**Servo pan-tilt camera mount for a single-board computer**

**Who and why**
- Hobbyists and teachers want a small camera that looks around under program control, without wiring up a driver circuit.

**What it must do**
- Pan and tilt 180° each, from straight down to straight up.
- Carry the camera, its mounting and a further 15 g (light, diffuser, wires).
- Each axis: 500°/s unloaded, 0.12 N·m at stall on 4.8 V. A blocked head must not break the mount.
- Stay where it points when the servos are switched off.
- Ends of travel within 2° on every unit.
- Camera goes on and off the mount without tools. A new camera hole pattern must not need new moulds or dies.

**Size and mass**
- With camera: at most 100 mm above the host's board at any angle, and within 75 mm of the pan axis.
- At most 70 g without camera.

**Fits**
- Raspberry Pi add-on format: 65 × 56.5 mm, M2.5 holes on 58 × 49 mm.
- Host header 2 × 20 at 2.54 mm, centred between two holes 58 mm apart; 6 mm posts above a 2.5 mm bar.
- Camera board 25 × 24 × 1 mm, M2 holes on 21 × 12.5 mm, a 21 × 5.5 × 2.5 mm connector on its back, 16 mm ribbon.
- Optional light stick: holes 25.5 mm apart, 0.5 A.

**Power**
- 5 V through the host header. Host and camera take up to 1.2 A.
- Must run on a 2.5 A adapter without the light; a larger one is allowed with it.

**Use**
- Indoors, dry, on a desk. Short moves with long pauses.

**Making it**
- 10,000 a year.
- Maker: an electronics workshop that assembles by hand with screwdrivers and cutters, and has one electrical test jig. No filing or drilling to fit.

---

**What the loads are**

Two 9 g hobby servos are the natural start: 0.12 N·m at stall and 500°/s, at 4.8 V. I expect about 14 g for the tilting head with its servo, 9 g for camera and mounting plates, and 15 g of payload. If all 38 g sat at the front plate, 24 mm from the tilt axis, gravity would ask for 0.038 × 9.81 × 0.024 = 0.009 N·m. I allow a third of stall, 0.04 N·m, as lasting torque, so tilt has over four times what it needs. Pan lifts nothing. The hard cases are a blocked head at full stall, and the tipping moment on the pan output.

**Getting 180° of tilt under 100 mm**

The obvious layout puts the tilt axis straight above the pan axis. Looking down, the camera's front plate then reaches 18.3 mm below the tilt axis, right over the pan servo. With that servo's top 34.4 mm above the board and 1.1 mm of clearance, the axis must stand near 54 mm, and the swinging plates reach about 101 mm above the host. That is just over the limit, and the arms would also have to stand outside the 35.4 mm wide plates.

So I lean the arms forward. The tilt axis goes 27.8 mm ahead of pan and 41.5 mm up, and the camera looks down in front of the pan servo. Looking up, the tilt servo clears the pan servo's case by 1.2 mm, and its screw heads by 1.1 mm. Looking down, the camera plates pass the yoke's front by 1.1 mm. Either pair would touch only about 3° past the end of travel. The price is that the camera swings round the pan axis as it pans.

The pan servo could stand upright on the board with the yoke on top. With a 2 mm floor over the horn the axis would come out near 40 mm, so height alone doesn't decide. But only that floor would join the two arms, and each millimetre more would lift the axis as much. I hang the servo upside down inside the yoke instead, where a band 9.3 mm deep joins the arms around the case. Its lead now turns with the yoke, which I accept.

**A yoke that has to open**

From bottom cover to spline tip the tilt servo is 28.9 mm long, and the arms stand 28 mm apart inside. A one-piece yoke would have to be sprung open or the servo canted in. I split it on the middle plane. The halves trap the pan servo by its ears, with small crush ribs to take up play, and two 2 × 12 mm screws close them. Each half also leaves its mould in a straight pull along the tilt axis, with stub, horn pocket, window and screw holes all in that direction.

Moulding a 20-tooth spline is needless when horns come with the servos. A single-arm horn lies in a pocket outside the right arm, and a clipped cross horn in a nest on the base. On the left, the head's ring runs on a 4.75 mm stub in a 5 mm hole, 0.6 mm clear of the collar behind it. Only the horn locates the head sideways, so moulding error across the yoke cannot clamp it. The tilt horn's two screws are 1.4 × 3 mm and the two ear screws 2 × 4 mm, all blunt. Pointed ones of 4.5 and 8 mm would stand 1.2 mm outside the horn and 3.8 mm past the head's lugs, where they could scratch a hand.

At stall the horn's tip pushes on its pocket with 0.12 / 0.013 = 9 N. Beside the arm's window the front strip is 5.0 × 2.2 mm. If it took the whole moment alone, it would see 120 / (2.2 × 5.0² / 6) = 13 MPa, which PA6 bears easily.

The pan output carries everything above it. With the camera about 40° down, its worst, the moment is (15×52 + 9×46 + 14×34 + 17×8) g·mm × 9.81 = 0.018 N·m. The output's bearings are 10 mm apart, so each takes 1.8 N. The 1.2 mm potentiometer shaft, which is the inner bearing, bends over 5.7 mm: about 59 MPa. Steel takes that; a plastic stem would creep, so I specify servos with the steel shaft.

**Holding a camera behind sheets that vary**

The camera bolts to two 3 mm acrylic plates, laser cut, so another hole pattern is only another cutting file. The stack is 2.5 mm of connector, 1 mm of camera board and 6 mm of plates: 9.5 mm. It snaps between two clips on the head.

A square hook would need a fixed height, and sheet thickness wanders by tenths. I slope the hooks' undersides, so stacks from 9.2 to 10.1 mm are pressed home. The spacer is 27.7 mm across its notches and passes the hooks; the front plate is 29.8 mm and spreads each clip by 0.4 mm when seated. Going in, it spreads them 1.0 mm: about 3 × 1.2 × 1.02 / (2 × 10.1²) = 1.8% strain. That and the tapped screws settle PA6 for the mouldings.

At 10,000 a year, four moulds make sense: base, two yoke halves, head. The base is a straight pull. The head needs two slides for its cross holes, while blades through its plate form the hooks.

**The board, its wires and the supply**

All components sit under the board, so the top is free for the base. A socket 5 mm high cannot swallow 6 mm posts without holes in the board. One 8.5 mm high with 6.5 mm bores seats on the header's bar and gives 11 mm between boards, a stock spacer length. Servo plugs underneath stay 8.3 mm above the host's board.

The leads hang in free loops, pass through a 6 × 15 mm slot and plug in below. The slot narrows to 2.2 mm for another 17 mm, for the ribbon.

A small controller, not in the model yet, is to take commands over I2C and pulse the servos. Stalled together, they would draw 2 × 1 A; with 0.05 A for logic and the host's 1.2 A that makes 3.25 A, 0.75 A more than the smaller adapter gives. So a current limiter in their feed, set to 1.12 A and true to 0.1 A, holds the pair to 1.22 A at most, and either can still stall alone. The worst is then 1.2 + 1.22 + 0.05 = 2.47 A. The light's 0.5 A makes it 2.97 A, too close to 3 A, so with the light I ask for a 4 A adapter. The controller ramps the moves and starts the servos in turn, which I estimate at 2.25 A in all without the light.

Unguarded, a chafed lead could draw all of a 4 A adapter's current and burn. The limiter guards the servos' leads. The light's 5 V pin has its own resettable fuse, which holds 0.75 A and trips at 1.5 A, well under the 2.8 A that the host leaves.

A horn can sit half a tooth, 9°, off. The jig finds each axis's true ends and stores those pulses. The servo's own stops are about 200° apart, enough for 180° plus 9° either way.

**Order of assembly**

Solder and test the board. Screw the cross horn into the base, then bolt the base on with nylon M2 bolts, which cannot short a track, and trim their ends. Centre both servos, then build the yoke on its right half: horn, tilt servo, shaft screw, pan servo, left half, two screws. Slide the head's ring onto the stub and screw the servo's ears to its lugs. Push the pan spline into its horn and drive the last screw from below, through a 5 mm hole in the board. Feed and plug the leads, then set the ends. For service, lift the board off the host and pull the plugs first, because they cover that hole.

**Against the brief**

- Travel 180° on both axes: met as drawn; the closest pass is 0.7 mm, between the head's lower lug and the pan servo, looking straight down.
- Payload 15 g: met; 0.009 N·m against 0.04 N·m, and 59 MPa in the pan shaft, where plain steel yields at over 200 MPa.
- 500°/s and 0.12 N·m: the servo's ratings, with one axis stalled at a time; stalled together, the limiter leaves each about half its current, and only in bursts. Two stalled motors of 4.8 Ω side by side make 2.4 Ω, so it drops 5 − 1.12 × 2.4 = 2.3 V and heats with 2.6 W, far more than its small case can shed; its heat cut-out then switches both servos off and on. It needs a larger case and more copper, or the controller must rest one servo when both stall. To be tested.
- Blocked head: missed on paper. Stopped at its outer edge, 34 mm from the tilt axis and 62 mm from the pan axis, the head puts 0.12 × 62 / 34 = 0.22 N·m on the pan output, and more if it is stopped nearer the tilt axis. That is over 700 MPa in its shaft, beyond plain steel. The yoke must get feet that reach down past the pan servo's case and run on the base's collar, which takes this moment off the shaft; their clearance, their drag on the pan servo and the pull they leave on its shaft screw have to be worked out. The gear teeth, the time a stalled motor bears its 4.8 W, and the ear screws' grip in 1.8 mm of lug, are to be tested.
- Holding with servos off: to be tested. Only the servos' own friction holds; there is no brake.
- Ends within 2°: to be tested on the jig.
- Camera without tools: to be tested; it snaps in with its plates, and the clips are spread by finger.
- Camera and light hole patterns: met, at 21 and 25.5 mm between holes; two of the camera's four holes take bolts.
- New hole pattern without moulds or dies: met.
- Height: met by the head, 12.6 + 41.5 + 34.3 = 88 mm; the camera's ribbon must be dressed to stay under 100 mm.
- Radius: met by the head at 63 mm; the loose leads and the ribbon must be dressed to stay inside 75 mm.
- Mass: met, 22 + 17 + 14 + 6 = 59 g.
- 2.5 A adapter without the light: met for current, at 1.2 + 1.22 + 0.05 = 2.47 A with both servos stalled; moves on that adapter are to be tested.
- Add-on format and header: met, with 65 × 56.5 mm, 2.75 mm holes on 58 × 49 mm and the 2 × 20 socket centred between two of them.
- Short moves indoors: holding takes 0.009 of the 0.04 N·m I allow; the servos' warmth and wear are to be tested.
- No filing or drilling: met; only the bolt ends and the cross horn's long arms are cut.

Weak spots still open: before its ends are set, a unit can drive the tilt servo into the pan servo, so the controller must start with narrow ends that the jig widens in small steps. The servo header has no key; a plug turned over keeps 5 V in the middle but swaps signal and ground, so a keyed header must replace it. A camera stack under 9.2 mm is gripped but not pressed down, and one over 10.1 mm doesn't latch: the two sheets together must be bought at 5.7 to 6.6 mm.

The tilt horn's blunt screws reach 3 − 1.8 = 1.2 mm into the horn. Their grip is to be tested, and whether they start in its 1 mm holes.

The model below still lacks the yoke's feet, the keyed servo header, and the board's controller and EEPROM. They hold up its release.

design.py (build123d, millimetres) builds the pieces and their assembly, and ends with product, the parts list, where each made piece names the folder of its shop programs. Its other words: bodies: what moves as one, the first standing still; joins: how the copies of a body hold; joints: a tree, each at 0 in the pose drawn; couples: gears, screws, belts and cables; cables: drawn only; order: each copy with the way it comes from, and how far; show: about six seconds of the product at work; stands: false if it is held, hung or bolted down; mounted: what a wall, door or bench holds; prop: only held or worked on; part_of: the larger machine; yearly: how many are made in a year; spec: the ratings, loads, sizes and flows of such a product; drives: what moves each axis; tools: tool points with their payload. Part 1 of 2:

FILE: design.py
"""Two-servo pan-tilt camera mount on its Raspberry Pi driver board."""
from math import acos, cos, pi, radians, sin, tan

from build123d import *


PAN, TILT = 21.5, 35
SWEEP = 90  # each way from the middle, on both axes
DRAFT, SHUT_OFF = 0.75, 3  # moulded walls; faces that the mould's halves shut along
EJECTOR_D, EJECTOR_MARK = 4, 0.1
LEAD_IN, ROOT_R, EDGE_R = 0.3, 0.4, 0.6  # chamfers that guide a part in; blends at a wall's root and at its corners

# Driver board, from its parts side: x towards the front, y towards the socket
BOARD_L, BOARD_W, BOARD_T, BOARD_R = 65, 56.5, 1.6, 3  # Raspberry Pi HAT with a surface-mounted socket
HOST_HOLES, BOARD_HOLE_D, HOST_EDGE = (58, 49), 2.75, 3.5  # Raspberry Pi HAT, for M2.5; the base's bolts float in holes of the same size
SLOT_X, SLOT_TOP, SLOT_R = -12, 7, 1
PLUG_SLOT, RIBBON_SLOT = (6, 15), (2.2, 17)
PITCH, PIN = 2.54, 0.64  # square-post headers
BREAKOUTS, BREAKOUT_D, BREAKOUT_Y, BREAKOUT_STAGGER = 12, 1, -25, 0.13
HOST_POST, HOST_BAR, HOST_STACK = 6, 2.5, 11  # Raspberry Pi 2 x 20 header: its posts above their bar; the HAT's gap to the host, for M2.5 x 11 spacers
SOCKET_PINS, SOCKET_L, SOCKET_W = 20, 51.3, 5  # mates with that header
SOCKET_H, SOCKET_DEPTH = HOST_STACK - HOST_BAR, HOST_POST + 0.5
SOCKET_TAIL, TAIL_T = 3.2, 0.25
HEADER_PINS, HEADER_BODY, HEADER_H, HEADER_POST, HEADER_TAIL = 9, 2.5, 2.8, 6, 2.6
SHAFT_ACCESS_D = 5  # through board and base, for the pan servo's shaft screw and its driver
HEADER_Y = HEADER_POST + SHAFT_ACCESS_D / 2  # the posts end beside that hole
BITE_AT, BITE_HOLES, BITE_PITCH, BITE_D = (23.7, 19.5), 4, 0.9, 0.5  # where the board breaks out of its panel
LIMITER_AT, LIMITER_BODY, LIMITER_LEG, LIMITER_PITCH = (-22, 14), (2.9, 1.6, 1.1), (0.4, 2.8, 0.15), 0.95  # SOT-23-6
FUSE_AT, FUSE_SIZE = (-22, 18), (3.2, 1.6, 0.8)  # 1206
PLUG_L, PLUG_W, PLUG_T, CONTACT = 14, 7.6, 2.6, 0.6  # three-way servo plug; its contacts grip the posts
WIRE_D, MOTOR_WIRE_D = 1.2, 0.5

# Base, from the pan axis on the board's top face: y to the front
BASE_AT, PAN_AT = 8.5, 4.3  # ahead of the board's middle
BASE_W, BASE_L, BASE_H, BASE_R, BASE_EDGE = 33, 37, 3.4, 2.5, 0.5
BOLT_HOLES, BOLT_HOLE_D, BOLT_SEAT_D, BOLT_SEAT = (27.5, 32), 2.2, 4, 0.7
COLLAR_D, COLLAR_WALL, COLLAR_TOP = 23.5, 1, 11.5
BASE_RIM, BASE_HOLLOW, BASE_PAD_D = 1.5, 1.4, 5.6
NEST_WALL, NEST_PLAY = 1, 0.15

# Micro servo, from the underside of its ears: z along the output, the motor at -x
CASE_L, CASE_W, CASE_END, CASE_R, CASE_WALL = 22.6, 12, 6, 1, 0.7
CASE_MID = CASE_END - CASE_L / 2
CASE_DOWN, COVER_H, CAP_H, DECK_T = 15.9, 4.5, 6, 1
EAR_L, EAR_T, EAR_PITCH, EAR_HOLE_D, EAR_SLIT = 32.2, 2.2, 27.8, 2.1, 1.1
TOWER_D, TOWER_H, TOWER_ROOF, PIN_TOWER_D = 11.8, 4, 1, 5.6
SPLINE_D, SPLINE_ROOT_D, SPLINE_H, SPLINE_TEETH = 4.8, 4.4, 3, 20  # 9 g servo spline
TRIM = 180 / SPLINE_TEETH  # a horn sits up to half a tooth off; each unit's end pulses are set on a jig and stored in the controller
CASE_SCREWS, CASE_SCREW_D, CASE_SCREW_L, CASE_HEAD_D, CASE_HEAD_H, CASE_POST_D = (20, 9.2), 1, 19, 2, 0.7, 2.2
LEAD_Z, LEAD_NOTCH = COVER_H - CASE_DOWN, (4, 1.5)
STAGES = [(0.2, 9, 47), (0.25, 10, 38), (0.3, 8, 32), (0.4, 7, 23)]  # module, pinion, wheel: 261 to 1
STAGE_Z = [(0.3, 1.4), (1.7, 3), (3.3, 5), (5.5, 8.6)]  # each wheel's faces
GEAR_SHIFT, GEAR_BACKLASH, PRESSURE_ANGLE = 0.4, 0.12, 20  # in modules
PIN_X = -STAGES[3][0] * sum(STAGES[3][1:]) / 2
MOTOR_X = PIN_X - STAGES[0][0] * sum(STAGES[0][1:]) / 2
AXLE_D, RUNNING = 1.2, 0.06  # steel gear pin and potentiometer shaft
POT_SHAFT_Z, POT_FLAT_L, POT_FLAT = (-4.5, 8), 1.8, 0.25  # the shaft's ends, and the flat that keys it in the output gear
MOTOR_D, MOTOR_FLATS, MOTOR_L, MOTOR_NOSE_D, MOTOR_SHAFT_D, ARMATURE_D = 10, 8, 12, 4, 1, 6
STOP_R, STOP_W, STOP_H, STOP_ARC = (2.8, 3.9), 1, 0.5, 220  # the output's stop tab and its groove: 200 degrees, for sweep and trim
TERMINAL_PITCH, TERMINAL_L = 7, 1.6  # the motor's brush terminals
POT_D, POT_H, POT_LEG_X, POT_LEG_PITCH = 9, 4.5, -3, 2.5
AMP_L, AMP_W, AMP_T, AMP_X = 10, 9.4, 0.8, -1.5  # the servo's control board
TOWER_TOP = CAP_H + TOWER_H
SPLINE_TOP = TOWER_TOP + SPLINE_H

# Horns, from their outer face: z away from the servo
HUB_D, HORN_H, HORN_T, HORN_FLOOR, HORN_RECESS, HORN_RECESS_D = 7, 4.6, 1.5, 1, 1, 4.6
HORN_TIP_D, HORN_REACH, CROSS_REACH, CLIPPED_W = 4, 13, 7, 4.5
HORN_HOLES, HORN_HOLE_D = (5, 7, 9, 11, 13), 1
PAN_SCREWS_AT, TILT_SCREWS_AT = HORN_HOLES[1], (HORN_HOLES[1], HORN_HOLES[3])
HORN_FACE = SPLINE_TOP + HORN_FLOOR + HORN_RECESS  # in the servo's frame

# Screws: diameter and length; holes for them
HORN_SCREW, TILT_HORN_SCREW, SHAFT_SCREW, YOKE_SCREW, EAR_SCREW = (1.4, 4.5), (1.4, 3), (2, 5), (2, 12), (2, 4)  # the tilt horn's and the ears' end inside their parts
PILOT_D, CLEAR_D, HORN_CLEAR_D, FLANGE_D, FLANGE_T = 1.6, 2.2, 1.6, 5, 0.5
SCREW_PITCH = 0.45  # of the tapping threads, in diameters
TIP_ROOM = 0.8  # under a screw's tip
BOLT_D, BOLT_PITCH, BASE_BOLT_L, CAMERA_BOLT_L = 2, 0.4, 6.7, 9  # nylon, DIN 84 M2; trimmed just past the nut
BOLT_HEAD_D, BOLT_HEAD_H, BOLT_SLOT, NUT_AF, NUT_H = 3.8, 1.3, 0.6, 4, 1.6

# Yoke, from the pan axis on the board's top face: x forward, y left
AXIS_X, AXIS_Z = 27.8, 41.5  # the tilt axis; looking straight up, the tilt servo clears the pan servo by 1.2 mm, or 3 degrees
PAN_EARS_Z = BASE_H + HORN_FACE
BAND_L, BAND_HALF, BAND_Z, BAND_R, DECK_Z = 35.6, 9.2, 15, 2, 24.3
BAND_MID = -CASE_MID
BAND_FRONT, BAND_REAR = BAND_MID + BAND_L / 2, BAND_MID - BAND_L / 2
ARM_IN, ARM_OUT, ARM_EDGE = 14, 16.2, 0.3
SHOULDER_Y, SHOULDER_Z, CREASE_Z = 12, 22.6, 26.2
HAUNCH_Y, HAUNCH_Z = 11, 28
TIP_R, TOP_SLOPE, KNEE_X, KNEE_R, THROAT_R, TAIL_Z = 4.9, 6.5, 13, 4, 2, 24.2
WINDOW_X, WINDOW_Z, WINDOW_TOP_L, WINDOW_SLOPE, WINDOW_R = 17.8, (27.4, 37.4), 4, 40, 1
GUSSET_PITCH, GUSSET_T, GUSSET_Z = 14.5, 1.6, 19.6
YOKE_SCREW_PITCH, YOKE_SCREW_Z, YOKE_BORE_D, YOKE_SEAT_Y = 30, 21.3, 4, 4.5
SPIGOT_D, SPIGOT_H, SPIGOT_PLAY = 3.4, 1.5, 0.25
SEAT_Y, SERVO_PLAY, EAR_PLAY = 6.3, 0.15, 0.2  # the halves close on each other, clear of a case up to 12.5 wide
RIB_W, RIB_L, RIB_CRUSH = 0.6, 2, 0.04  # crush ribs take up the play at the pan servo's solid ears
THRUST_D, THRUST_Y, RING_HOLE_D, STUB_PLAY = 7, 16.4, 5, 0.25
POCKET_RIM, HORN_SEAT_D, HORN_SEAT = 0.7, 2.9, 0.7
ARM_EJECTORS = (20.5, 36.5), (12.3, 40.5)

# Camera and the kit's two plates, clipped in as in use; from the lens: x left, y up, z the way it looks
CAMERA_W, CAMERA_L, CAMERA_T, CAMERA_TOP, CAMERA_R = 25, 24, 1, 9.5, 2  # Raspberry Pi camera module, first and second generation
CAMERA_HOLES, CAMERA_SOCKET = (21, 12.5), (21, 5.5, 2.5)  # the same; the ribbon's socket is on its back
SENSOR_W, SENSOR_H, LENS_D, LENS_H, PUPIL_D, SENSOR_PLUG = 8.5, 3, 7.3, 5, 1.6, (8, 4.5, 1.5)
MOUNT_W, MOUNT_T, MOUNT_TOP, MOUNT_BOTTOM, MOUNT_TOP_R, MOUNT_BOTTOM_R = 35.4, 3, 18, -14.6, 8, 2
CLIP_NOTCH, CLIP_NOTCH_R, PLATE_WAIST, SPACER_WAIST = 15.4, 0.8, 29.8, 27.7  # across the notches: the spacer passes the hooks and centres the plate, which the clips grip
LENS_WINDOW_W, PLUG_WINDOW = 9, (14.6, 5)
LIGHT_PITCH, LIGHT_Y, LIGHT_HOLE_D = 25.5, 12.5, 2.6  # for an eight-LED stick
STACK_H = CAMERA_SOCKET[2] + CAMERA_T + 2 * MOUNT_T

# Head, from the middle of the tilt axis: x the way it looks, y left, z up
PLATE_X, PLATE_T, PLATE_HALF, PLATE_TOP, PLATE_R = 6.8, 2, 16.8, 28, 7
FACE_X = PLATE_X + PLATE_T
TAB_HALF, TAB_Z, TAB_R = 13, -9.5, 1
CAMERA_Z, FENCE_H = 11, CAMERA_SOCKET[2]  # the camera lies on its socket and on the low fence
TOP_FENCE, LOW_FENCE, LOW_FENCE_AT = (15, 1.5), (6.5, 2.2), (-3.3, -3.8)
CLIP_W, CLIP_T, CLIP_H, CLIP_ROOM, CLIP_LEAN = 15.2, 1.2, 11.5, 30, 2  # the clips lean in, and the front plate spreads each by 0.4
HOOK, HOOK_ANGLE, HOOK_FLARE, HOOK_RUN_OUT, HOOK_WINDOW_W = 0.8, 38, 1.3, 2.5, 2.6  # a bowed ramp, flattest at the crest, where the clip is bent most
STACK_UNDER, STACK_OVER, HOOK_LIP = 0.3, 0.6, 0.3  # a hook's underside slopes, to press home a stack this much lower or higher, and ends in a square lip
LEDGE_X, CREST_X = FACE_X + STACK_H - STACK_UNDER, FACE_X + STACK_H + STACK_OVER
LEDGE_Y = CLIP_ROOM / 2 - (LEDGE_X - FACE_X) * tan(radians(CLIP_LEAN))
RING_T, RING_R, RING_TOP, RING_EDGE = 2, 4.2, 14.5, 0.5
RING_Y = THRUST_Y + 0.6  # the horn alone locates the head along its axis; the ring floats on the stub
LUG_Y, LUG_T, LUG_R, LUG_TOP, LUG_GAP = -3, 2, 2, 26.3, 0.3
NOTCH_Y, NOTCH_W, NOTCH_Z = 8, 4, -6
POST_L, POST_T, POST_H, POST_GAP, POST_Z = 2.7, 1.5, 3, 2.2, -7.3
EAR_HOLES_Z = [-CASE_MID + way * EAR_PITCH / 2 for way in (-1, 1)]

UP = (Align.CENTER, Align.CENTER, Align.MIN)
DOWN = (Align.CENTER, Align.CENTER, Align.MAX)


def rise(run, angle):
    return run * tan(radians(angle))


def polar(radius, angle):
    return radius * cos(angle), radius * sin(angle)


def left_plane(y):
    """Side view at y, x forward and z up; its normal points to the right."""
    return Plane.XZ.offset(-y)


def corners(sketch, *points):
    """The sketch's corner nearest to each point."""
    return [sketch.vertices().sort_by_distance((*p, 0))[0] for p in points]


def rims(part, diameter, axis, at):
    """The round edges of a diameter that lie across an axis at one level."""
    return part.edges().filter_by(GeomType.CIRCLE).filter_by(lambda e: abs(2 * e.radius - diameter) < 0.3).filter_by_position(axis, at - 0.01, at + 0.01)


# ---------------------------------------------------------------- driver board

def breakout_places():
    return [(BASE_AT + (k - (BREAKOUTS - 1) / 2) * PITCH, BREAKOUT_Y - (-1) ** k * BREAKOUT_STAGGER) for k in range(BREAKOUTS)]


def board_outline():
    """The routed edge, what is left of the panel's tabs, and the stepped slot for plugs and camera ribbon."""
    step, end = SLOT_TOP - PLUG_SLOT[1], SLOT_TOP - PLUG_SLOT[1] - RIBBON_SLOT[1]
    wide, narrow = SLOT_X - PLUG_SLOT[0], SLOT_X - RIBBON_SLOT[0]
    with BuildSketch() as slot:
        Polygon((SLOT_X, SLOT_TOP), (wide, SLOT_TOP), (wide, step), (narrow, step), (narrow, end), (SLOT_X, end), align=None)
        fillet(slot.vertices(), SLOT_R)
    with BuildSketch() as outline:
        near_edge = -HOST_HOLES[1] / 2 - HOST_EDGE
        with Locations((0, near_edge + BOARD_W / 2)):
            RectangleRounded(BOARD_L, BOARD_W, BOARD_R)
        with Locations((-BITE_AT[0], near_edge), (BITE_AT[0], near_edge)), GridLocations(BITE_PITCH, 0, BITE_HOLES, 1):
            Circle(BITE_D / 2, mode=Mode.SUBTRACT)
        with GridLocations(BOARD_L, 2 * BITE_AT[1], 2, 2), GridLocations(0, BITE_PITCH, 1, BITE_HOLES):
            Circle(BITE_D / 2, mode=Mode.SUBTRACT)
        add(slot.sketch, mode=Mode.SUBTRACT)
    return outline.sketch


def make_driver_board():
    with BuildPart() as board:
        with BuildSketch():
            add(board_outline())
            with GridLocations(*HOST_HOLES, 2, 2):
                Circle(BOARD_HOLE_D / 2, mode=Mode.SUBTRACT)
            with Locations((BASE_AT, 0)), GridLocations(*BOLT_HOLES[::-1], 2, 2):
                Circle(BOARD_HOLE_D / 2, mode=Mode.SUBTRACT)
            with Locations((PAN_AT, 0)):
                Circle(SHAFT_ACCESS_D / 2, mode=Mode.SUBTRACT)
            with Locations(*breakout_places()):
                Circle(BREAKOUT_D / 2, mode=Mode.SUBTRACT)
        extrude(amount=BOARD_T)
    return board.part


def make_host_socket():  # body and contacts in one
    with BuildPart() as socket:
        with Locations((0, 0, TAIL_T)):
            Box(SOCKET_L, SOCKET_W, SOCKET_H - TAIL_T, align=UP)
        with GridLocations(PITCH, SOCKET_TAIL + PITCH / 2, SOCKET_PINS, 2):
            Box(PIN, SOCKET_TAIL - PITCH / 2, TAIL_T, align=UP)
        with Locations((0, 0, SOCKET_H)), GridLocations(PITCH, PITCH, SOCKET_PINS, 2):
            Box(1, 1, SOCKET_DEPTH, align=DOWN, mode=Mode.SUBTRACT)
    return socket.part


def make_servo_header():  # brass posts and their black plastic body in one
    """Right-angle header: the posts point to -y from the body's face, the tails lie on the board."""
    low, high = (HEADER_H - PIN) / 2, (HEADER_H + PIN) / 2
    knee, tail = HEADER_BODY + 2 * PIN, HEADER_BODY + HEADER_TAIL
    with BuildPart() as header:
        Box(HEADER_PINS * PITCH, HEADER_BODY, HEADER_H, align=(Align.CENTER, Align.MIN, Align.MIN))
        with BuildSketch(*[Plane.YZ.offset((k - HEADER_PINS // 2) * PITCH) for k in range(HEADER_PINS)]):
            Polygon((-HEADER_POST, low), (knee - PIN, low), (knee - PIN, 0), (tail, 0), (tail, PIN), (knee, PIN), (knee, high), (-HEADER_POST, high), align=None)
        extrude(amount=PIN / 2, both=True)
    return header.part


def make_current_limiter():  # body and legs in one
    with BuildPart() as limiter:
        with GridLocations(LIMITER_PITCH, 0, 3, 1):
            Box(*LIMITER_LEG, align=UP)
        with Locations((0, 0, LIMITER_LEG[2] / 2)):
            Box(*LIMITER_BODY, align=UP)
    return limiter.part


def make_light_fuse():
    with BuildPart() as fuse:
        Box(*FUSE_SIZE, align=UP)
    return fuse.part


def make_servo_plug():
    """The mouth is on z = 0 and the wires leave at the top. The bare header has no key: the board's legend marks each channel
    and its ground pin, and a plug turned over keeps 5 V on the middle pin."""
    with BuildPart() as plug:
        with BuildSketch() as section:
            Rectangle(PLUG_W, PLUG_T)
            chamfer(section.vertices().group_by(Axis.Y)[-1], 0.5)
        extrude(amount=PLUG_L)
        with GridLocations(PITCH, 0, 3, 1):
            Box(CONTACT, CONTACT, HEADER_POST + 0.5, align=UP, mode=Mode.SUBTRACT)
        with Locations((0, 0, PLUG_L)), GridLocations(PITCH, 0, 3, 1):
            Box(1.8, 1.8, 2, align=DOWN, mode=Mode.SUBTRACT)
        with Locations((0, PLUG_T / 2, PLUG_L / 3)), GridLocations(PITCH, 0, 3, 1):
            Box(1.4, 0.6, 3, mode=Mode.SUBTRACT)  # the contacts' latches
    return plug.part


# ---------------------------------------------------------------- horns

def spline_outline():
    with BuildSketch() as spline:
        Polygon(*[polar((SPLINE_ROOT_D if k % 2 else SPLINE_D) / 2, k * pi / SPLINE_TEETH) for k in range(2 * SPLINE_TEETH)], align=None)
    return spline.sketch


def arm_outline(grow=0):
    """The single horn, along +x."""
    hub, tip = HUB_D / 2 + grow, HORN_TIP_D / 2 + grow
    touch = acos((hub - tip) / HORN_REACH)
    (hx, hy), (tx, ty) = polar(hub, touch), polar(tip, touch)
    with BuildSketch() as outline:
        with BuildLine():
            ThreePointArc((hx, hy), (-hub, 0), (hx, -hy))
            Line((hx, -hy), (HORN_REACH + tx, -ty))
            ThreePointArc((HORN_REACH + tx, -ty), (HORN_REACH + tip, 0), (HORN_REACH + tx, ty))
            Line((HORN_REACH + tx, ty), (hx, hy))
        make_face()
    return outline.sketch


def cross_outline(grow=0):
    """The cross horn, its two long arms clipped to the length of the short ones."""
    length = 2 * (CROSS_REACH + grow) + HORN_TIP_D
    with BuildSketch() as outline:
        SlotOverall(length, HORN_TIP_D + 2 * grow, rotation=90)
        RectangleRounded(length, CLIPPED_W + 2 * grow, 0.3 + grow)
        Circle(HUB_D / 2 + grow)
    return outline.sketch


def horn(outline, holes):
    with BuildPart() as part:
        extrude(outline, amount=HORN_T, dir=(0, 0, -1))
        Cylinder(HUB_D / 2, HORN_H, align=DOWN)
        CounterBoreHole(CLEAR_D / 2, HORN_RECESS_D / 2, HORN_RECESS)
        with BuildSketch(Plane.XY.offset(-HORN_H)):
            add(spline_outline())
        extrude(amount=HORN_H - HORN_RECESS - HORN_FLOOR, mode=Mode.SUBTRACT)
        with Locations((0, 0, -HORN_H)):
            Cone(SPLINE_D / 2 + LEAD_IN, SPLINE_ROOT_D / 2 - LEAD_IN, 2 * LEAD_IN, align=UP, mode=Mode.SUBTRACT)
        chamfer(rims(part, HUB_D, Axis.Z, -HORN_H), LEAD_IN)
        with Locations(*holes):
            Hole(HORN_HOLE_D / 2)
    return part.part


def make_pan_horn():
    return horn(cross_outline(), [polar(r, k * pi / 2) for r in HORN_HOLES[:2] for k in range(4)])


def make_tilt_horn():
    return horn(arm_outline(), [(r, 0) for r in HORN_HOLES])


# ---------------------------------------------------------------- mouldings

def make_base():
    middle = (0, BASE_AT - PAN_AT)
    with BuildPart() as base:
        with BuildSketch():
            with Locations(middle):
                RectangleRounded(BASE_W, BASE_L, BASE_R)
        extrude(amount=BASE_H, taper=DRAFT)
        fillet(base.edges().group_by(Axis.Z)[-1], BASE_EDGE)
        with BuildSketch():  # room for the screw heads, inside a rim and four pads
            with Locations(middle):
                Rectangle(BASE_W - 2 * BASE_RIM, BASE_L - 2 * BASE_RIM)
                with GridLocations(BASE_W, BASE_L, 2, 2):
                    RectangleRounded(2 * BASE_PAD_D, 2 * BASE_PAD_D, BASE_R, mode=Mode.SUBTRACT)
        extrude(amount=BASE_HOLLOW, taper=SHUT_OFF, mode=Mode.SUBTRACT)
        with BuildSketch(Plane.XZ):  # the collar
            outer, inner, lean = COLLAR_D / 2, COLLAR_D / 2 - COLLAR_WALL, rise(COLLAR_TOP - BASE_H, DRAFT)
            Polygon((inner - lean, BASE_H), (outer + lean, BASE_H), (outer, COLLAR_TOP), (inner, COLLAR_TOP), align=None)
        revolve(axis=Axis.Z)
        fillet(rims(base, COLLAR_D, Axis.Z, BASE_H), ROOT_R)
        with BuildSketch(Plane.XY.offset(BASE_H)):  # the nest that keys the cross horn
            Circle(HUB_D / 2 + NEST_PLAY + NEST_WALL)
            Rectangle(COLLAR_D, CLIPPED_W + 2 * (NEST_PLAY + NEST_WALL))
            Rectangle(HORN_TIP_D + 2 * (NEST_PLAY + NEST_WALL), COLLAR_D)
            Circle((COLLAR_D - COLLAR_WALL) / 2, mode=Mode.INTERSECT)
        extrude(amount=HORN_T, taper=DRAFT)
        with BuildSketch(Plane.XY.offset(BASE_H)):
            add(cross_outline(NEST_PLAY))
        extrude(amount=HORN_T, taper=-DRAFT, mode=Mode.SUBTRACT)
        chamfer(base.faces().filter_by_position(Axis.Z, BASE_H + HORN_T - 0.01, BASE_H + HORN_T + 0.01).filter_by(Plane.XY)[0].inner_wires()[0].edges(), LEAD_IN)
        with Locations((0, 0, BASE_H)):
            Hole(SHAFT_ACCESS_D / 2)
            with PolarLocations(PAN_SCREWS_AT, 4):
                Hole(HORN_CLEAR_D / 2)
        with Locations((*middle, BASE_H)), GridLocations(*BOLT_HOLES, 2, 2):
            CounterBoreHole(BOLT_HOLE_D / 2, BOLT_SEAT_D / 2, BOLT_SEAT)
    return base.part


def yoke_screw_places():
    return [(BAND_MID + way * YOKE_SCREW_PITCH / 2, YOKE_SCREW_Z) for way in (-1, 1)]


def yoke_inside():
    """The inner faces of a half, from the seam up: (y, z)."""
    return [(0, DECK_Z), (HAUNCH_Y, DECK_Z + rise(HAUNCH_Y, SHUT_OFF)), (ARM_IN, HAUNCH_Z), (ARM_IN, AXIS_Z + 2 * TIP_R)]


def servo_seat():
    """The room for the pan servo's case and ears in the right half, with a lead-in round its mouth."""
    case_l, ears_l, ears_h = CASE_L + 2 * SERVO_PLAY, EAR_L + 2 * EAR_PLAY, EAR_T + EAR_PLAY
    with BuildPart() as seat:
        for length, height, z, draft in ((case_l, CASE_DOWN, PAN_EARS_Z, SHUT_OFF), (ears_l, ears_h, PAN_EARS_Z - ears_h / 2, DRAFT)):
            with BuildSketch(left_plane(-SEAT_Y)):
                with Locations((BAND_MID, z)):
                    Rectangle(length, height)
            extrude(amount=-SEAT_Y, taper=-draft)
            with BuildSketch(Plane.XZ):
                with Locations((BAND_MID, z)):
                    RectangleRounded(*[size + 2 * (rise(SEAT_Y, draft) + LEAD_IN) for size in (length, height)], 3 * LEAD_IN)
            extrude(amount=2 * LEAD_IN, taper=45)
    return seat.part


def yoke_blank():
    """What both halves share, on the right-hand side of the seam."""
    top = Vector(AXIS_X, AXIS_Z) + Vector(*polar(TIP_R, radians(90 + TOP_SLOPE)))
    knee, throat = (KNEE_X, top.Y - rise(top.X - KNEE_X, TOP_SLOPE)), (BAND_FRONT, AXIS_Z - TIP_R)
    sill, lintel = WINDOW_Z
    point = WINDOW_X - WINDOW_TOP_L - (lintel - sill) / tan(radians(WINDOW_SLOPE))
    with BuildPart() as half:
        with BuildSketch(Plane.XZ) as side:
            with BuildLine():
                Polyline(top, knee, (BAND_REAR, TAIL_Z), (BAND_REAR, BAND_Z), (BAND_FRONT, BAND_Z), throat, (AXIS_X, AXIS_Z - TIP_R))
                ThreePointArc((AXIS_X, AXIS_Z - TIP_R), (AXIS_X + TIP_R, AXIS_Z), top)
            make_face()
            fillet(side.vertices().group_by(Axis.Y)[0], BAND_R)
            fillet(corners(side, knee), KNEE_R)
            fillet(corners(side, throat), THROAT_R)
        extrude(amount=ARM_OUT, taper=DRAFT)
        with BuildSketch(left_plane(-HAUNCH_Y)) as window:
            Polygon((point, sill), (WINDOW_X, sill), (WINDOW_X, lintel), (WINDOW_X - WINDOW_TOP_L, lintel), align=None)
            fillet(window.vertices(), WINDOW_R)
        extrude(amount=ARM_OUT, taper=-DRAFT, mode=Mode.SUBTRACT)
        fillet(half.faces().sort_by(Axis.Y)[0].edges().filter_by(lambda e: e.bounding_box().max.Z > CREASE_Z and e.center().X > BAND_REAR + 1), ARM_EDGE)
        with BuildSketch(Plane.YZ) as room:  # the trough between the arms, and the room under the shoulder
            Polygon(*[(-y, z) for y, z in yoke_inside()], (0, AXIS_Z + 2 * TIP_R), align=None)
            Polygon((-BAND_HALF, 0), (-BAND_HALF, SHOULDER_Z), (-SHOULDER_Y, SHOULDER_Z + rise(SHOULDER_Y - BAND_HALF, DRAFT)), (-ARM_OUT, CREASE_Z), (-ARM_OUT, 0), align=None)
            fillet(corners(room, (-BAND_HALF, SHOULDER_Z)), ROOT_R)
        extrude(amount=BAND_L, both=True, mode=Mode.SUBTRACT)
        fillet(half.edges().filter_by_position(Axis.Y, -BAND_HALF - 0.01, -BAND_HALF + 0.01).filter_by_position(Axis.Z, BAND_Z, GUSSET_Z), ARM_EDGE)
        with BuildSketch(*[Plane.YZ.offset(BAND_MID + way * GUSSET_PITCH / 2) for way in (-1, 1)]):
            Polygon((-BAND_HALF, GUSSET_Z), (-BAND_HALF, DECK_Z - 1), (-SHOULDER_Y, DECK_Z - 1), (-SHOULDER_Y, SHOULDER_Z), align=None)
        extrude(amount=GUSSET_T / 2, both=True)
        with BuildSketch(left_plane(-ARM_IN)):  # where the ejector pins push
            with Locations(*ARM_EJECTORS):
                Circle(EJECTOR_D / 2)
        extrude(amount=EJECTOR_MARK, mode=Mode.SUBTRACT)
        add(servo_seat(), mode=Mode.SUBTRACT)
        with BuildSketch(*[Plane.YZ.offset(BAND_MID + way * EAR_PITCH / 2) for way in (-1, 1)]):  # crush ribs, against each ear's edge and under it
            edge, under, sunk = RIB_CRUSH - CASE_W / 2, PAN_EARS_Z - EAR_T + RIB_CRUSH, PAN_EARS_Z - EAR_T - 2 * EAR_PLAY
            Polygon((-SEAT_Y, sunk), (edge + 2 * RIB_L, sunk), (edge + RIB_L, under), (edge, under), (edge, PAN_EARS_Z + EAR_PLAY), (-SEAT_Y, PAN_EARS_Z + EAR_PLAY), align=None)
        extrude(amount=RIB_W / 2, both=True)
    return half.part


def make_left_yoke():
    with BuildPart() as half:
        add(mirror(yoke_blank(), Plane.XZ, mode=Mode.PRIVATE))
        with BuildSketch(left_plane(ARM_OUT)):  # thrust collar and stub
            with Locations((AXIS_X, AXIS_Z)):
                Circle(THRUST_D / 2)
        extrude(amount=ARM_OUT - THRUST_Y)
        with BuildSketch(left_plane(THRUST_Y)):
            with Locations((AXIS_X, AXIS_Z)):
                Circle((RING_HOLE_D - STUB_PLAY) / 2)
        extrude(amount=THRUST_Y - RING_Y - RING_T)
        chamfer(half.edges().group_by(Axis.Y)[-1], LEAD_IN)
        with Locations(Plane.XZ), Locations(*yoke_screw_places()):  # spigots that set the halves to each other
            Cylinder(SPIGOT_D / 2, SPIGOT_H, align=UP)
        chamfer(rims(half, SPIGOT_D, Axis.Y, -SPIGOT_H), LEAD_IN)
        for start, diameter in ((-SPIGOT_H, CLEAR_D), (YOKE_SEAT_Y, YOKE_BORE_D)):
            with BuildSketch(left_plane(start)):
                with Locations(*yoke_screw_places()):
                    Circle(diameter / 2)
            extrude(amount=-ARM_OUT, taper=-DRAFT, mode=Mode.SUBTRACT)
    return half.part


def make_right_yoke():
    horn_y = LUG_Y - HORN_FACE
    along_arm = Location((AXIS_X, AXIS_Z, 0), 180)
    with BuildPart() as half:
        add(yoke_blank())
        with BuildSketch(left_plane(-ARM_OUT)):  # the rimmed pocket that keys the horn
            with Locations(along_arm):
                add(arm_outline(NEST_PLAY + POCKET_RIM))
        extrude(amount=-horn_y - ARM_OUT, taper=DRAFT)
        with BuildSketch(left_plane(horn_y + HORN_T)):
            with Locations(along_arm):
                add(arm_outline(NEST_PLAY))
        extrude(amount=HORN_T, taper=-DRAFT, mode=Mode.SUBTRACT)
        chamfer(half.faces().sort_by(Axis.Y)[0].inner_wires()[0].edges(), LEAD_IN)
        inside = Plane((AXIS_X, -ARM_IN, AXIS_Z), x_dir=(-1, 0, 0), z_dir=(0, 1, 0))
        with Locations(inside):
            Hole(HUB_D / 2 + NEST_PLAY)
            with Locations(*[(r, 0) for r in TILT_SCREWS_AT]):
                CounterBoreHole(HORN_CLEAR_D / 2, HORN_SEAT_D / 2, HORN_SEAT)
        with Locations(Plane.XZ), Locations(*yoke_screw_places()):  # the spigots' seats and the screws' pilot holes
            Cylinder((SPIGOT_D + SPIGOT_PLAY) / 2, SPIGOT_H + SPIGOT_PLAY, align=UP, mode=Mode.SUBTRACT)
            Cylinder(PILOT_D / 2, YOKE_SCREW[1] - YOKE_SEAT_Y + TIP_ROOM, align=UP, mode=Mode.SUBTRACT)
        chamfer(rims(half, SPIGOT_D + SPIGOT_PLAY, Axis.Y, 0), LEAD_IN)
    return half.part


def tangent_point(centre, radius, point, way):
    """Where a line from the point touches the circle, on one side or the other."""
    reach = Vector(point) - Vector(centre)
    return Vector(centre) + (reach.normalized() * radius).rotate(Axis.Z, way * acos(radius / reach.length) * 180 / pi)


def lug_outline(centre, radius, low, high):
    """A round-ended lug behind the head's plate, from two points at its root."""
    a, b = tangent_point(centre, radius, low, -1), tangent_point(centre, radius, high, 1)
    with BuildSketch() as outline:
        with BuildLine():
            Polyline(a, low, high, b)
            ThreePointArc(b, (centre[0] - radius, centre[1]), a)
        make_face()
    return outline.sketch


def clip_section():
    """The left clip with its hook and the blend at its root, seen from above."""
    tip, outer, crest = FACE_X + CLIP_H, CLIP_ROOM / 2 + CLIP_T, (CREST_X, LEDGE_Y - HOOK)
    nose, blend = (tip, crest[1] + HOOK_FLARE), (FACE_X + ROOT_R, outer - rise(ROOT_R, DRAFT))
    with BuildSketch() as section:
        with BuildLine():
            Polyline((FACE_X, outer + ROOT_R), (FACE_X, CLIP_ROOM / 2), (LEDGE_X, LEDGE_Y), (CREST_X, crest[1] + HOOK_LIP), crest)
            TangentArc(crest, nose, tangent=polar(1, radians(HOOK_ANGLE)))
            Polyline(nose, (tip, outer - rise(CLIP_H, DRAFT)), blend)
            RadiusArc(blend, (FACE_X, outer + ROOT_R), 1.5 * ROOT_R)
        make_face()
        fillet(section.vertices().group_by(Axis.X)[-1], ROOT_R)
    return section.sketch


def clip_side():
    """A clip and the window under it, seen from the side: (x, z)."""
    tip = FACE_X + CLIP_H
    half = lambda x: CLIP_W / 2 - rise(x - FACE_X, SHUT_OFF)
    return [(PLATE_X, CAMERA_Z - half(PLATE_X)), (tip, CAMERA_Z - half(tip)), (tip, CAMERA_Z + half(tip)), (PLATE_X, CAMERA_Z + half(PLATE_X))]


def hook_window_section():
    """The room under the left hook and through the plate, seen from above."""
    inner = CLIP_ROOM / 2 - HOOK_WINDOW_W
    with BuildSketch() as section:
        Polygon((PLATE_X, CLIP_ROOM / 2 + rise(PLATE_T, CLIP_LEAN)), (PLATE_X, inner), (CREST_X, inner + rise(CREST_X - PLATE_X, SHUT_OFF)),
                (CREST_X, LEDGE_Y - HOOK + HOOK_LIP), (LEDGE_X, LEDGE_Y), align=None)
    return section.sketch


def clip_pair(section):
    """A section and its mirror image, as wide as the clips."""
    with BuildPart() as pair:
        with BuildSketch():
            add(section)
            mirror(about=Plane.XZ)
        extrude(amount=PLATE_TOP, both=True)
        with BuildSketch(Plane.XZ) as side:
            Polygon(*clip_side(), align=None)
            fillet(side.vertices().group_by(Axis.X)[-1], EDGE_R)
        extrude(amount=PLATE_HALF, both=True, mode=Mode.INTERSECT)
    return pair.part


def make_head():
    low_hole, high_hole = EAR_HOLES_Z
    with BuildPart() as head:
        with BuildSketch(Plane.YZ.offset(PLATE_X)) as plate:
            with Locations((0, PLATE_TOP / 2)):
                Rectangle(2 * PLATE_HALF, PLATE_TOP)
            fillet(plate.vertices().group_by(Axis.Y)[-1], PLATE_R)
            with Locations((0, TAB_Z / 2)):
                Rectangle(2 * TAB_HALF, -TAB_Z)
            fillet(corners(plate, (-TAB_HALF, TAB_Z), (TAB_HALF, TAB_Z), (-PLATE_HALF, 0)), TAB_R)
            Rectangle(RING_Y + RING_T / 2, RING_TOP, align=(Align.MIN, Align.MIN))  # out to the ring
            with Locations((NOTCH_Y, TAB_Z)):  # lets the lead through
                Rectangle(NOTCH_W, 2 * (NOTCH_Z - TAB_Z), mode=Mode.SUBTRACT)
        extrude(amount=PLATE_T, taper=DRAFT)
        fillet(head.faces().sort_by(Axis.X)[-1].edges().filter_by(lambda e: e.bounding_box().max.Z < TAB_Z + 0.1), EDGE_R)
        with BuildSketch(Plane.YZ.offset(PLATE_X)):  # fences above and below the camera
            with Locations((0, PLATE_TOP)):
                Rectangle(*TOP_FENCE, align=(Align.CENTER, Align.MAX))
            with Locations(LOW_FENCE_AT):
                Rectangle(*LOW_FENCE)
        extrude(amount=PLATE_T + FENCE_H, taper=DRAFT)
        with BuildSketch(Plane.YZ.offset(PLATE_X)):  # two posts guide the lead, on edge, through the notch
            with Locations((NOTCH_Y, POST_Z)), GridLocations(POST_GAP + POST_L, 0, 2, 1):
                RectangleRounded(POST_L, POST_T, 0.5)
        extrude(amount=PLATE_T + POST_H, taper=DRAFT)
        add(clip_pair(clip_section()))
        add(clip_pair(hook_window_section()), mode=Mode.SUBTRACT)
        with BuildSketch(Plane.YZ.offset(LEDGE_X)):  # the hooks run out towards their ends
            end = CLIP_W / 2 - rise(LEDGE_X - FACE_X, SHUT_OFF)
            for side in (-1, 1):
                Polygon((LEDGE_Y, CAMERA_Z + side * end), (LEDGE_Y - 2 * HOOK, CAMERA_Z + side * end), (LEDGE_Y - 2 * HOOK, CAMERA_Z + side * (end - HOOK_RUN_OUT)), align=None)
            mirror(about=Plane.YZ)
        extrude(amount=CLIP_H, dir=(1, 0, 0), mode=Mode.SUBTRACT)
        with BuildSketch(Plane.YZ.offset(PLATE_X)):  # where the ejector pins push
            with Locations((0, PLATE_TOP - PLATE_R + 1)), GridLocations(2 * (PLATE_HALF - PLATE_R), 0, 2, 1):
                Circle(EJECTOR_D / 2)
        extrude(amount=EJECTOR_MARK, mode=Mode.SUBTRACT)
        with BuildSketch(left_plane(LUG_Y + LUG_T)):  # lugs for the tilt servo's ears
            add(lug_outline((0, low_hole), LUG_R, (PLATE_X, low_hole - LUG_R - rise(PLATE_X, DRAFT)), (PLATE_X, -CASE_END - LUG_GAP)))
            add(lug_outline((0, high_hole), LUG_R, (PLATE_X, CASE_L - CASE_END + LUG_GAP), (PLATE_X, LUG_TOP)))
            with Locations((0, low_hole), (0, high_hole)):
                Circle(PILOT_D / 2, mode=Mode.SUBTRACT)
        extrude(amount=LUG_T)
        with BuildSketch(left_plane(RING_Y + RING_T)):  # the ring that runs on the stub
            heel = (PLATE_X - 1.5, 0)
            add(lug_outline((0, 0), RING_R, heel, (PLATE_X, RING_TOP)))
            Polygon(heel, (FACE_X, 0), (FACE_X, RING_TOP), (PLATE_X, RING_TOP), align=None)
            Circle(RING_HOLE_D / 2, mode=Mode.SUBTRACT)
        extrude(amount=RING_T)
        fillet(head.faces().sort_by(Axis.Y)[-1].outer_wire().edges(), RING_EDGE)
        with BuildSketch():  # draft on the lugs' left faces and inside the ring
            back, lean = -RING_R - 1, rise(PLATE_X + RING_R + 1, DRAFT)
            Polygon((PLATE_X, LUG_Y + LUG_T), (back, LUG_Y + LUG_T), (back, LUG_Y + LUG_T - lean), align=None)
            Polygon((PLATE_X, RING_Y), (back, RING_Y + lean), (back, RING_Y), align=None)
        extrude(amount=PLATE_TOP, both=True, mode=Mode.SUBTRACT)
        roots = head.edges().filter_by(Axis.Z).filter_by_position(Axis.X, PLATE_X - 0.01, PLATE_X + 0.01)
        fillet(roots.filter_by_position(Axis.Y, LUG_Y - 0.01, LUG_Y + LUG_T + 0.01).filter_by_position(Axis.Z, TAB_Z, PLATE_TOP), ROOT_R)
    return head.part


# ---------------------------------------------------------------- camera mount

def camera_plate(waist, window):
    """Cut from black acrylic sheet, with a notch on each side for a clip."""
    with BuildPart() as plate:
        with BuildSketch() as outline:
            with Locations((0, MOUNT_BOTTOM)):
                Rectangle(MOUNT_W, MOUNT_TOP - MOUNT_BOTTOM, align=(Align.CENTER, Align.MIN))
            fillet(outline.vertices().group_by(Axis.Y)[-1], MOUNT_TOP_R)
            fillet(outline.vertices().group_by(Axis.Y)[0], MOUNT_BOTTOM_R)
            with GridLocations(MOUNT_W, 0, 2, 1):
                Rectangle(MOUNT_W - waist, CLIP_NOTCH, mode=Mode.SUBTRACT)
            fillet(corners(outline, *[(a * MOUNT_W / 2, b * CLIP_NOTCH / 2) for a in (-1, 1) for b in (-1, 1)]), CLIP_NOTCH_R)
            with Locations((0, -CAMERA_HOLES[1])):  # for the lens and for the sensor's plug
                Rectangle(LENS_WINDOW_W, CAMERA_HOLES[1] + LENS_WINDOW_W / 2, align=(Align.CENTER, Align.MIN), mode=Mode.SUBTRACT)
                Rectangle(window, PLUG_WINDOW[1], align=(Align.CENTER, Align.MIN), mode=Mode.SUBTRACT)
            with GridLocations(CAMERA_HOLES[0], 0, 2, 1):
                Circle(BOLT_HOLE_D / 2, mode=Mode.SUBTRACT)
            with Locations((0, LIGHT_Y)), GridLocations(LIGHT_PITCH, 0, 2, 1):
                Circle(LIGHT_HOLE_D / 2, mode=Mode.SUBTRACT)
        extrude(amount=MOUNT_T)
    return plate.part


def make_camera_plate():
    return camera_plate(PLATE_WAIST, LENS_WINDOW_W)


def make_camera_spacer():
    return camera_plate(SPACER_WAIST, PLUG_WINDOW[0])


def make_camera():
    """From the board's front face."""
    with BuildPart() as camera:
        with BuildSketch():
            with Locations((0, CAMERA_TOP - CAMERA_L / 2)):
                RectangleRounded(CAMERA_W, CAMERA_L, CAMERA_R)
            with Locations((0, -CAMERA_HOLES[1] / 2)), GridLocations(*CAMERA_HOLES, 2, 2):
                Circle(BOLT_HOLE_D / 2, mode=Mode.SUBTRACT)
        extrude(amount=-CAMERA_T)
        with Locations((0, CAMERA_TOP, -CAMERA_T)):
            Box(*CAMERA_SOCKET, align=(Align.CENTER, Align.MAX, Align.MAX))
        with Locations((0, PLUG_WINDOW[1] / 2 - CAMERA_HOLES[1])):
            Box(*SENSOR_PLUG, align=UP)
        Box(SENSOR_W, SENSOR_W, SENSOR_H, align=UP)
        Cylinder(LENS_D / 2, LENS_H, align=UP)
        chamfer(camera.edges().group_by(Axis.Z)[-1], EDGE_R)
        with Locations((0, 0, LENS_H)):
            Hole(PUPIL_D / 2, EDGE_R)
    return camera.part


# ---------------------------------------------------------------- the bought servo

def case_outline(inset=0):
    with BuildSketch() as outline:
        with Locations((CASE_MID, 0)):
            RectangleRounded(CASE_L - 2 * inset, CASE_W - 2 * inset, CASE_R - inset)
    return outline.sketch


def case_screw_places():
    return [Pos(CASE_MID, 0) * place for place in GridLocations(*CASE_SCREWS, 2, 2).local_locations]

def case_room():
    """Inside the walls, less the four screw posts."""
    with BuildSketch() as room:
        add(case_outline(CASE_WALL))
        with Locations(*case_screw_places()):
            Circle(CASE_POST_D / 2, mode=Mode.SUBTRACT)
    return room.sketch


def motor_outline():
    with BuildSketch() as outline:
        Circle(MOTOR_D / 2)
        Rectangle(MOTOR_FLATS, MOTOR_D, mode=Mode.INTERSECT)
    return outline.sketch


def make_gear_cap():
    with BuildPart() as cap:
        extrude(case_outline(), amount=CAP_H)
        with BuildSketch():
            with Locations((CASE_MID, 0)):
                RectangleRounded(EAR_L, CASE_W, EDGE_R)
                with GridLocations(EAR_PITCH, 0, 2, 1):
                    Circle(EAR_HOLE_D / 2, mode=Mode.SUBTRACT)
                with GridLocations(EAR_L, 0, 2, 1):
                    Rectangle(EAR_L - EAR_PITCH, EAR_SLIT, mode=Mode.SUBTRACT)
        extrude(amount=EAR_T)
        for inset, roof, mode in ((0, 0, Mode.ADD), (CASE_WALL, TOWER_ROOF, Mode.SUBTRACT)):  # the gear tower, then its room
            with BuildSketch():
                Circle(TOWER_D / 2 - inset)
                with Locations((PIN_X, 0)):
                    Circle(PIN_TOWER_D / 2 - inset)
            extrude(amount=TOWER_TOP - roof, mode=mode)
        extrude(case_room(), amount=CAP_H - CASE_WALL, mode=Mode.SUBTRACT)
        with BuildSketch(Plane.XZ.rotated((0, 0, -STOP_ARC / 2))):  # the stop tab's groove
            with Locations((sum(STOP_R) / 2, TOWER_TOP - TOWER_ROOF)):
                Rectangle(STOP_R[1] - STOP_R[0] + 4 * RUNNING, 2 * (STOP_H + RUNNING))
        revolve(axis=Axis.Z, revolution_arc=STOP_ARC, mode=Mode.SUBTRACT)
        Cylinder((SPLINE_D + RUNNING) / 2, TOWER_TOP, align=UP, mode=Mode.SUBTRACT)
        with Locations((PIN_X, 0)):
            Cylinder(AXLE_D / 2, TOWER_TOP - 0.4, align=UP, mode=Mode.SUBTRACT)
        with Locations(*case_screw_places()):
            Cylinder(CASE_SCREW_D / 2, CAP_H - 1, align=UP, mode=Mode.SUBTRACT)
    return cap.part


def make_middle_case():
    with BuildPart() as case:
        extrude(case_outline(), amount=LEAD_Z)
        with BuildSketch(Plane.XY.offset(-DECK_T)):
            add(case_room())
            with Locations((MOTOR_X, 0)):
                add(motor_outline())
        extrude(amount=LEAD_Z, mode=Mode.SUBTRACT)
        with Locations((PIN_X, 0)):  # the boss that holds the gear pin
            Cylinder(AXLE_D, 3 * DECK_T, align=DOWN)
            Hole(AXLE_D / 2, 2 * DECK_T)
        Hole((AXLE_D + RUNNING) / 2)
        with Locations((MOTOR_X, 0)):
            Hole(MOTOR_NOSE_D / 2)
        with Locations(*case_screw_places()):
            Hole(CASE_SCREW_D / 2 + 0.05)
        with Locations((CASE_END, 0, LEAD_Z)):
            Box(3 * CASE_WALL, *LEAD_NOTCH, mode=Mode.SUBTRACT)
    return case.part


def make_bottom_cover():
    with BuildPart() as cover:
        with BuildSketch(Plane.XY.offset(LEAD_Z)):
            add(case_outline())
        extrude(amount=-COVER_H)
        fillet(cover.edges().group_by(Axis.Z)[0], 0.25)
        with BuildSketch(Plane.XY.offset(LEAD_Z)):
            add(case_room())
            with Locations((MOTOR_X, 0)):
                add(motor_outline())
        extrude(amount=CASE_WALL - COVER_H, mode=Mode.SUBTRACT)
        with Locations(*[Pos(0, 0, -CASE_DOWN) * place * Rot(180, 0, 0) for place in case_screw_places()]):
            CounterBoreHole(CASE_SCREW_D / 2 + 0.05, CASE_HEAD_D / 2 + 0.05, CASE_HEAD_H)
        with Locations((CASE_END, 0, LEAD_Z)):
            Box(3 * CASE_WALL, *LEAD_NOTCH, mode=Mode.SUBTRACT)
    return cover.part


def make_motor():
    """Can and end cap, from the front face."""
    with BuildPart() as motor:
        extrude(motor_outline(), amount=-MOTOR_L)
        Cylinder(MOTOR_NOSE_D / 2, DECK_T, align=UP)
        with Locations((0, 0, -MOTOR_L)):
            Cylinder(MOTOR_NOSE_D / 2, 1, align=DOWN)
            with GridLocations(0, TERMINAL_PITCH, 1, 2):
                Box(1.2, 0.3, TERMINAL_L, align=DOWN)  # brush terminals
        with Locations((0, 0, -1)):
            Cylinder(ARMATURE_D / 2 + 0.25, MOTOR_L - 3, align=DOWN, mode=Mode.SUBTRACT)
        with Locations((0, 0, DECK_T)):
            Hole((MOTOR_SHAFT_D + RUNNING) / 2, MOTOR_L + DECK_T)
    return motor.part


def gear_outline(module, teeth, shift, turned=0):
    """Involute teeth; the first is centred at the angle turned, in radians."""
    angle, pitch = radians(PRESSURE_ANGLE), module * teeth / 2
    base, root, tip = pitch * cos(angle), pitch + module * (shift - 1.25), pitch + module * (shift + (0.8 if shift > 0 else 1))
    involute = lambda a: tan(a) - a
    half = lambda r: (pi / 2 + 2 * shift * tan(angle) - GEAR_BACKLASH / 2) / teeth + involute(angle) - involute(acos(min(base / r, 1)))
    start = max(base, root)
    with BuildSketch() as outline:
        with BuildLine():
            for k in range(teeth):
                middle = turned + 2 * pi * k / teeth
                for way in (-1, 1):
                    ThreePointArc(*[polar(r, middle + way * half(r)) for r in (start, (2 * start + tip) / 3, tip)])
                    if root < base:
                        Line(polar(root, middle + way * half(root)), polar(base, middle + way * half(base)))
                Line(polar(tip, middle - half(tip)), polar(tip, middle + half(tip)))
                Line(polar(root, middle + half(root)), polar(root, middle + 2 * pi / teeth - half(root)))
        make_face()
    return outline.sketch


def pinion_outline(stage):
    """One tooth points at its wheel."""
    module, teeth, _ = STAGES[stage]
    return gear_outline(module, teeth, GEAR_SHIFT, pi if stage == 2 else 0)


def wheel_outline(stage):
    """One gap points at its pinion."""
    module, _, teeth = STAGES[stage]
    return gear_outline(module, teeth, -GEAR_SHIFT, (0 if stage == 2 else pi) + pi / teeth)


def make_rotor():
    """Three-pole armature, shaft and pinion."""
    with BuildPart() as rotor:
        with BuildSketch(Plane.XY.offset(-DECK_T - 1.1)):
            Circle(ARMATURE_D / 2)
            with PolarLocations(ARMATURE_D / 2, 3):
                Rectangle(ARMATURE_D / 2, 0.8, mode=Mode.SUBTRACT)
        extrude(amount=3.2 - MOTOR_L)
        with Locations((0, 0, STAGE_Z[0][0])):
            Cylinder(MOTOR_SHAFT_D / 2, MOTOR_L + DECK_T, align=DOWN)
        with BuildSketch(Plane.XY.offset(STAGE_Z[0][0] - 0.2)):
            add(pinion_outline(0))
        extrude(amount=STAGE_Z[0][1])
    return rotor.part


def compound_gear(stage, foot):
    """The wheel of one stage under the pinion of the next; its hub stands at the height foot."""
    low, high = STAGE_Z[stage]
    with BuildPart() as gear:
        with BuildSketch(Plane.XY.offset(low)):
            add(wheel_outline(stage))
        extrude(amount=high - low)
        with BuildSketch(Plane.XY.offset(high)):
            add(pinion_outline(stage + 1))
        extrude(amount=STAGE_Z[stage + 1][1] + 0.1 - high)
        with Locations((0, 0, foot)):
            Cylinder(AXLE_D / 2 + 0.4, low - foot, align=UP)
        Cylinder((AXLE_D + RUNNING) / 2, TOWER_TOP, align=UP, mode=Mode.SUBTRACT)
    return gear.part


def make_first_gear():
    return compound_gear(0, RUNNING)


def make_second_gear():
    return compound_gear(1, RUNNING)


def make_third_gear():
    return compound_gear(2, STAGE_Z[1][1] + 0.1 + RUNNING)


def make_pot_shaft():
    """The potentiometer's steel shaft: it carries the second gear, and is the output's lower bearing."""
    low, high = POT_SHAFT_Z
    with BuildPart() as shaft:
        with Locations((0, 0, low)):
            Cylinder(AXLE_D / 2, high - low, align=UP)
        with Locations((AXLE_D - POT_FLAT, 0, high)):
            Box(AXLE_D, AXLE_D, POT_FLAT_L, align=DOWN, mode=Mode.SUBTRACT)
    return shaft.part


def make_output_gear():
    """Last wheel and spline, keyed on the potentiometer's shaft."""
    low, high = STAGE_Z[3]
    with BuildPart() as output:
        with BuildSketch(Plane.XY.offset(low)):
            add(wheel_outline(3))
        extrude(amount=high - low)
        with Locations((0, 0, high)):
            Cylinder(HUB_D / 2, TOWER_TOP - TOWER_ROOF - RUNNING - high, align=UP)
            Cylinder(SPLINE_D / 2, TOWER_TOP - high, align=UP)
        with Locations((sum(STOP_R) / 2, 0, high)):  # the stop tab
            Box(STOP_R[1] - STOP_R[0], STOP_W, TOWER_TOP - TOWER_ROOF + STOP_H - high, align=UP)
        with BuildSketch(Plane.XY.offset(TOWER_TOP)):
            add(spline_outline())
        extrude(amount=SPLINE_H)
        with Locations((0, 0, low)):
            Cylinder(AXLE_D / 2 + 0.3, low - STAGE_Z[2][1] - 0.1 - RUNNING, align=DOWN)
        add(make_pot_shaft(), mode=Mode.SUBTRACT)
        with Locations((0, 0, SPLINE_TOP)):
            CounterSinkHole(PILOT_D / 2, CLEAR_D / 2, SHAFT_SCREW[1] - HORN_FLOOR + 0.5)
    return output.part


def make_gear_pin():
    with BuildPart() as pin:
        Cylinder(AXLE_D / 2, 2 * DECK_T + TOWER_TOP - 0.5, align=UP)
    return pin.part


def make_potentiometer():  # body and legs in one, without the wiper that its shaft turns
    with BuildPart() as pot:
        Cylinder(POT_D / 2, POT_H, align=DOWN)
        Hole((AXLE_D + RUNNING) / 2, POT_H - 0.8)
        with Locations((POT_LEG_X, 0, 0)), GridLocations(0, POT_LEG_PITCH, 1, 3):
            Box(0.3, 0.8, -LEAD_Z - DECK_T + WIRE_D / 2, align=DOWN)
    return pot.part


def make_control_board():
    """From the face that the lead is soldered to; the servo chip and its passives hang under it."""
    with BuildPart() as board:
        with BuildSketch() as outline:
            Rectangle(AMP_L, AMP_W)
            chamfer(outline.vertices().group_by(Axis.X)[-1], 0.8)
        extrude(amount=-AMP_T)
        with Locations((1, 0, -AMP_T)):
            Box(4.9, 3.9, 1.5, align=DOWN)
        with Locations((1, 0, -AMP_T)), GridLocations(2.6, 7, 2, 2):
            Box(1.6, 0.8, 0.8, align=DOWN)
    return board.part


# ---------------------------------------------------------------- fasteners

def cross_recess(top, size):
    with BuildPart() as recess:
        with BuildSketch(Plane.XY.offset(top)):
            Rectangle(size, size / 4)
            Rectangle(size / 4, size)
        extrude(amount=-size / 3)
    return recess.part


def tapping_screw(d, length, flange=0, blunt=False):
    head_r, head_h = 0.95 * d, 0.83 * d
    tip_r, tip_l = (0.4 * d, 0.1 * d) if blunt else (0.1 * d, 0.8 * d)
    with BuildPart() as screw:
        with BuildSketch(Plane.XZ):
            with BuildLine():
                Polyline((0, head_h), (0, -length), (tip_r, -length), (d / 2, tip_l - length), (d / 2, 0), (head_r, 0), (head_r, 0.48 * d))
                RadiusArc((head_r, 0.48 * d), (0.65 * d, head_h), -0.5 * d)
                Line((0.65 * d, head_h), (0, head_h))
            make_face()
        revolve(axis=Axis.Z)
        if flange:
            Cylinder(flange / 2, FLANGE_T, align=UP)
        add(cross_recess(head_h, 1.1 * d), mode=Mode.SUBTRACT)
    return screw.part


def make_case_screw():
    with BuildPart() as screw:
        Cylinder(CASE_HEAD_D / 2, CASE_HEAD_H + 0.1, align=UP)
        fillet(screw.edges().sort_by(Axis.Z)[-1], 0.3)
        Cylinder(CASE_SCREW_D / 2, CASE_SCREW_L, align=DOWN)
        add(cross_recess(CASE_HEAD_H + 0.1, 1.2), mode=Mode.SUBTRACT)
    return screw.part


def nylon_bolt(length):
    with BuildPart() as bolt:
        Cylinder(BOLT_HEAD_D / 2, BOLT_HEAD_H, align=UP)
        Cylinder(BOLT_D / 2, length, align=DOWN)
        chamfer([bolt.edges().filter_by(GeomType.CIRCLE).sort_by(Axis.Z)[k] for k in (0, -1)], 0.2)
        with Locations((0, 0, BOLT_HEAD_H)):
            Box(BOLT_HEAD_D, BOLT_SLOT, BOLT_SLOT, align=DOWN, mode=Mode.SUBTRACT)
    return bolt.part


def nylon_nut():
    with BuildPart() as nut:
        with BuildSketch():
            RegularPolygon(NUT_AF / 2, 6, major_radius=False)
            Circle(BOLT_D / 2, mode=Mode.SUBTRACT)
        extrude(amount=NUT_H)
    return nut.part


# ---------------------------------------------------------------- where things stand

def frame(origin, x_dir, z_dir):
    return Plane(origin, x_dir=x_dir, z_dir=z_dir).location


BOARD_TOP = SOCKET_H + BOARD_T
FLIP = Rot(180, 0, 0)
ON_BOARD = frame((0, 0, BOARD_TOP), (0, 1, 0), (0, 0, -1))  # parts side down
ON_BASE = Pos(0, PAN_AT, BOARD_TOP)
ON_YOKE = ON_BASE * Rot(0, 0, 90 + PAN)
ON_HEAD = ON_YOKE * Pos(AXIS_X, 0, AXIS_Z) * Rot(0, -TILT, 0)
ON_PLATE = ON_HEAD * frame((FACE_X + STACK_H, 0, CAMERA_Z), (0, 1, 0), (1, 0, 0))  # the camera plate's front face
PAN_SERVO = ON_YOKE * frame((0, 0, PAN_EARS_Z), (-1, 0, 0), (0, 0, -1))
TILT_SERVO = ON_HEAD * frame((0, LUG_Y, 0), (0, 0, -1), (0, -1, 0))
SERVOS = [(PAN_SERVO, PAN), (TILT_SERVO, -TILT)]  # each case, and its output's angle from the middle
PAN_HORN = PAN_SERVO * Rot(0, 0, PAN + 90) * Pos(0, 0, HORN_FACE)
TILT_HORN = TILT_SERVO * Rot(0, 0, -TILT - 90) * Pos(0, 0, HORN_FACE)
PLUGS = [ON_BOARD * Pos(BASE_AT - 3 * PITCH * k, HEADER_Y, BOARD_T + HEADER_H / 2) * Rot(90, 0, 0) for k in (0, 1)]  # pan, tilt
BOLTS = [Pos(0, BASE_AT, 0) * place for place in GridLocations(*BOLT_HOLES, 2, 2).local_locations]
CAMERA_BOLTS = [ON_PLATE * place for place in GridLocations(CAMERA_HOLES[0], 0, 2, 1).local_locations]
TRAIN = [("rotor", MOTOR_X), ("first gear", PIN_X), ("second gear", 0), ("third gear", PIN_X)]


def turns(stage):
    """Turns of a stage's pinion for one turn of the output."""
    return 1 if stage == len(STAGES) else -STAGES[stage][2] / STAGES[stage][1] * turns(stage + 1)


def in_servos(place):
    return [servo * place for servo, _ in SERVOS]


def in_train(stage):
    x = TRAIN[stage][1] if stage < len(TRAIN) else 0
    return [servo * Pos(x, 0, 0) * Rot(0, 0, angle * turns(stage)) for servo, angle in SERVOS]


def point(place, x=0, y=0, z=0):
    return [round(v, 3) for v in (place * Pos(x, y, z)).position]


def way(place, x, y, z):
    return [round(v, 5) for v in (place * Pos(x, y, z)).position - place.position]
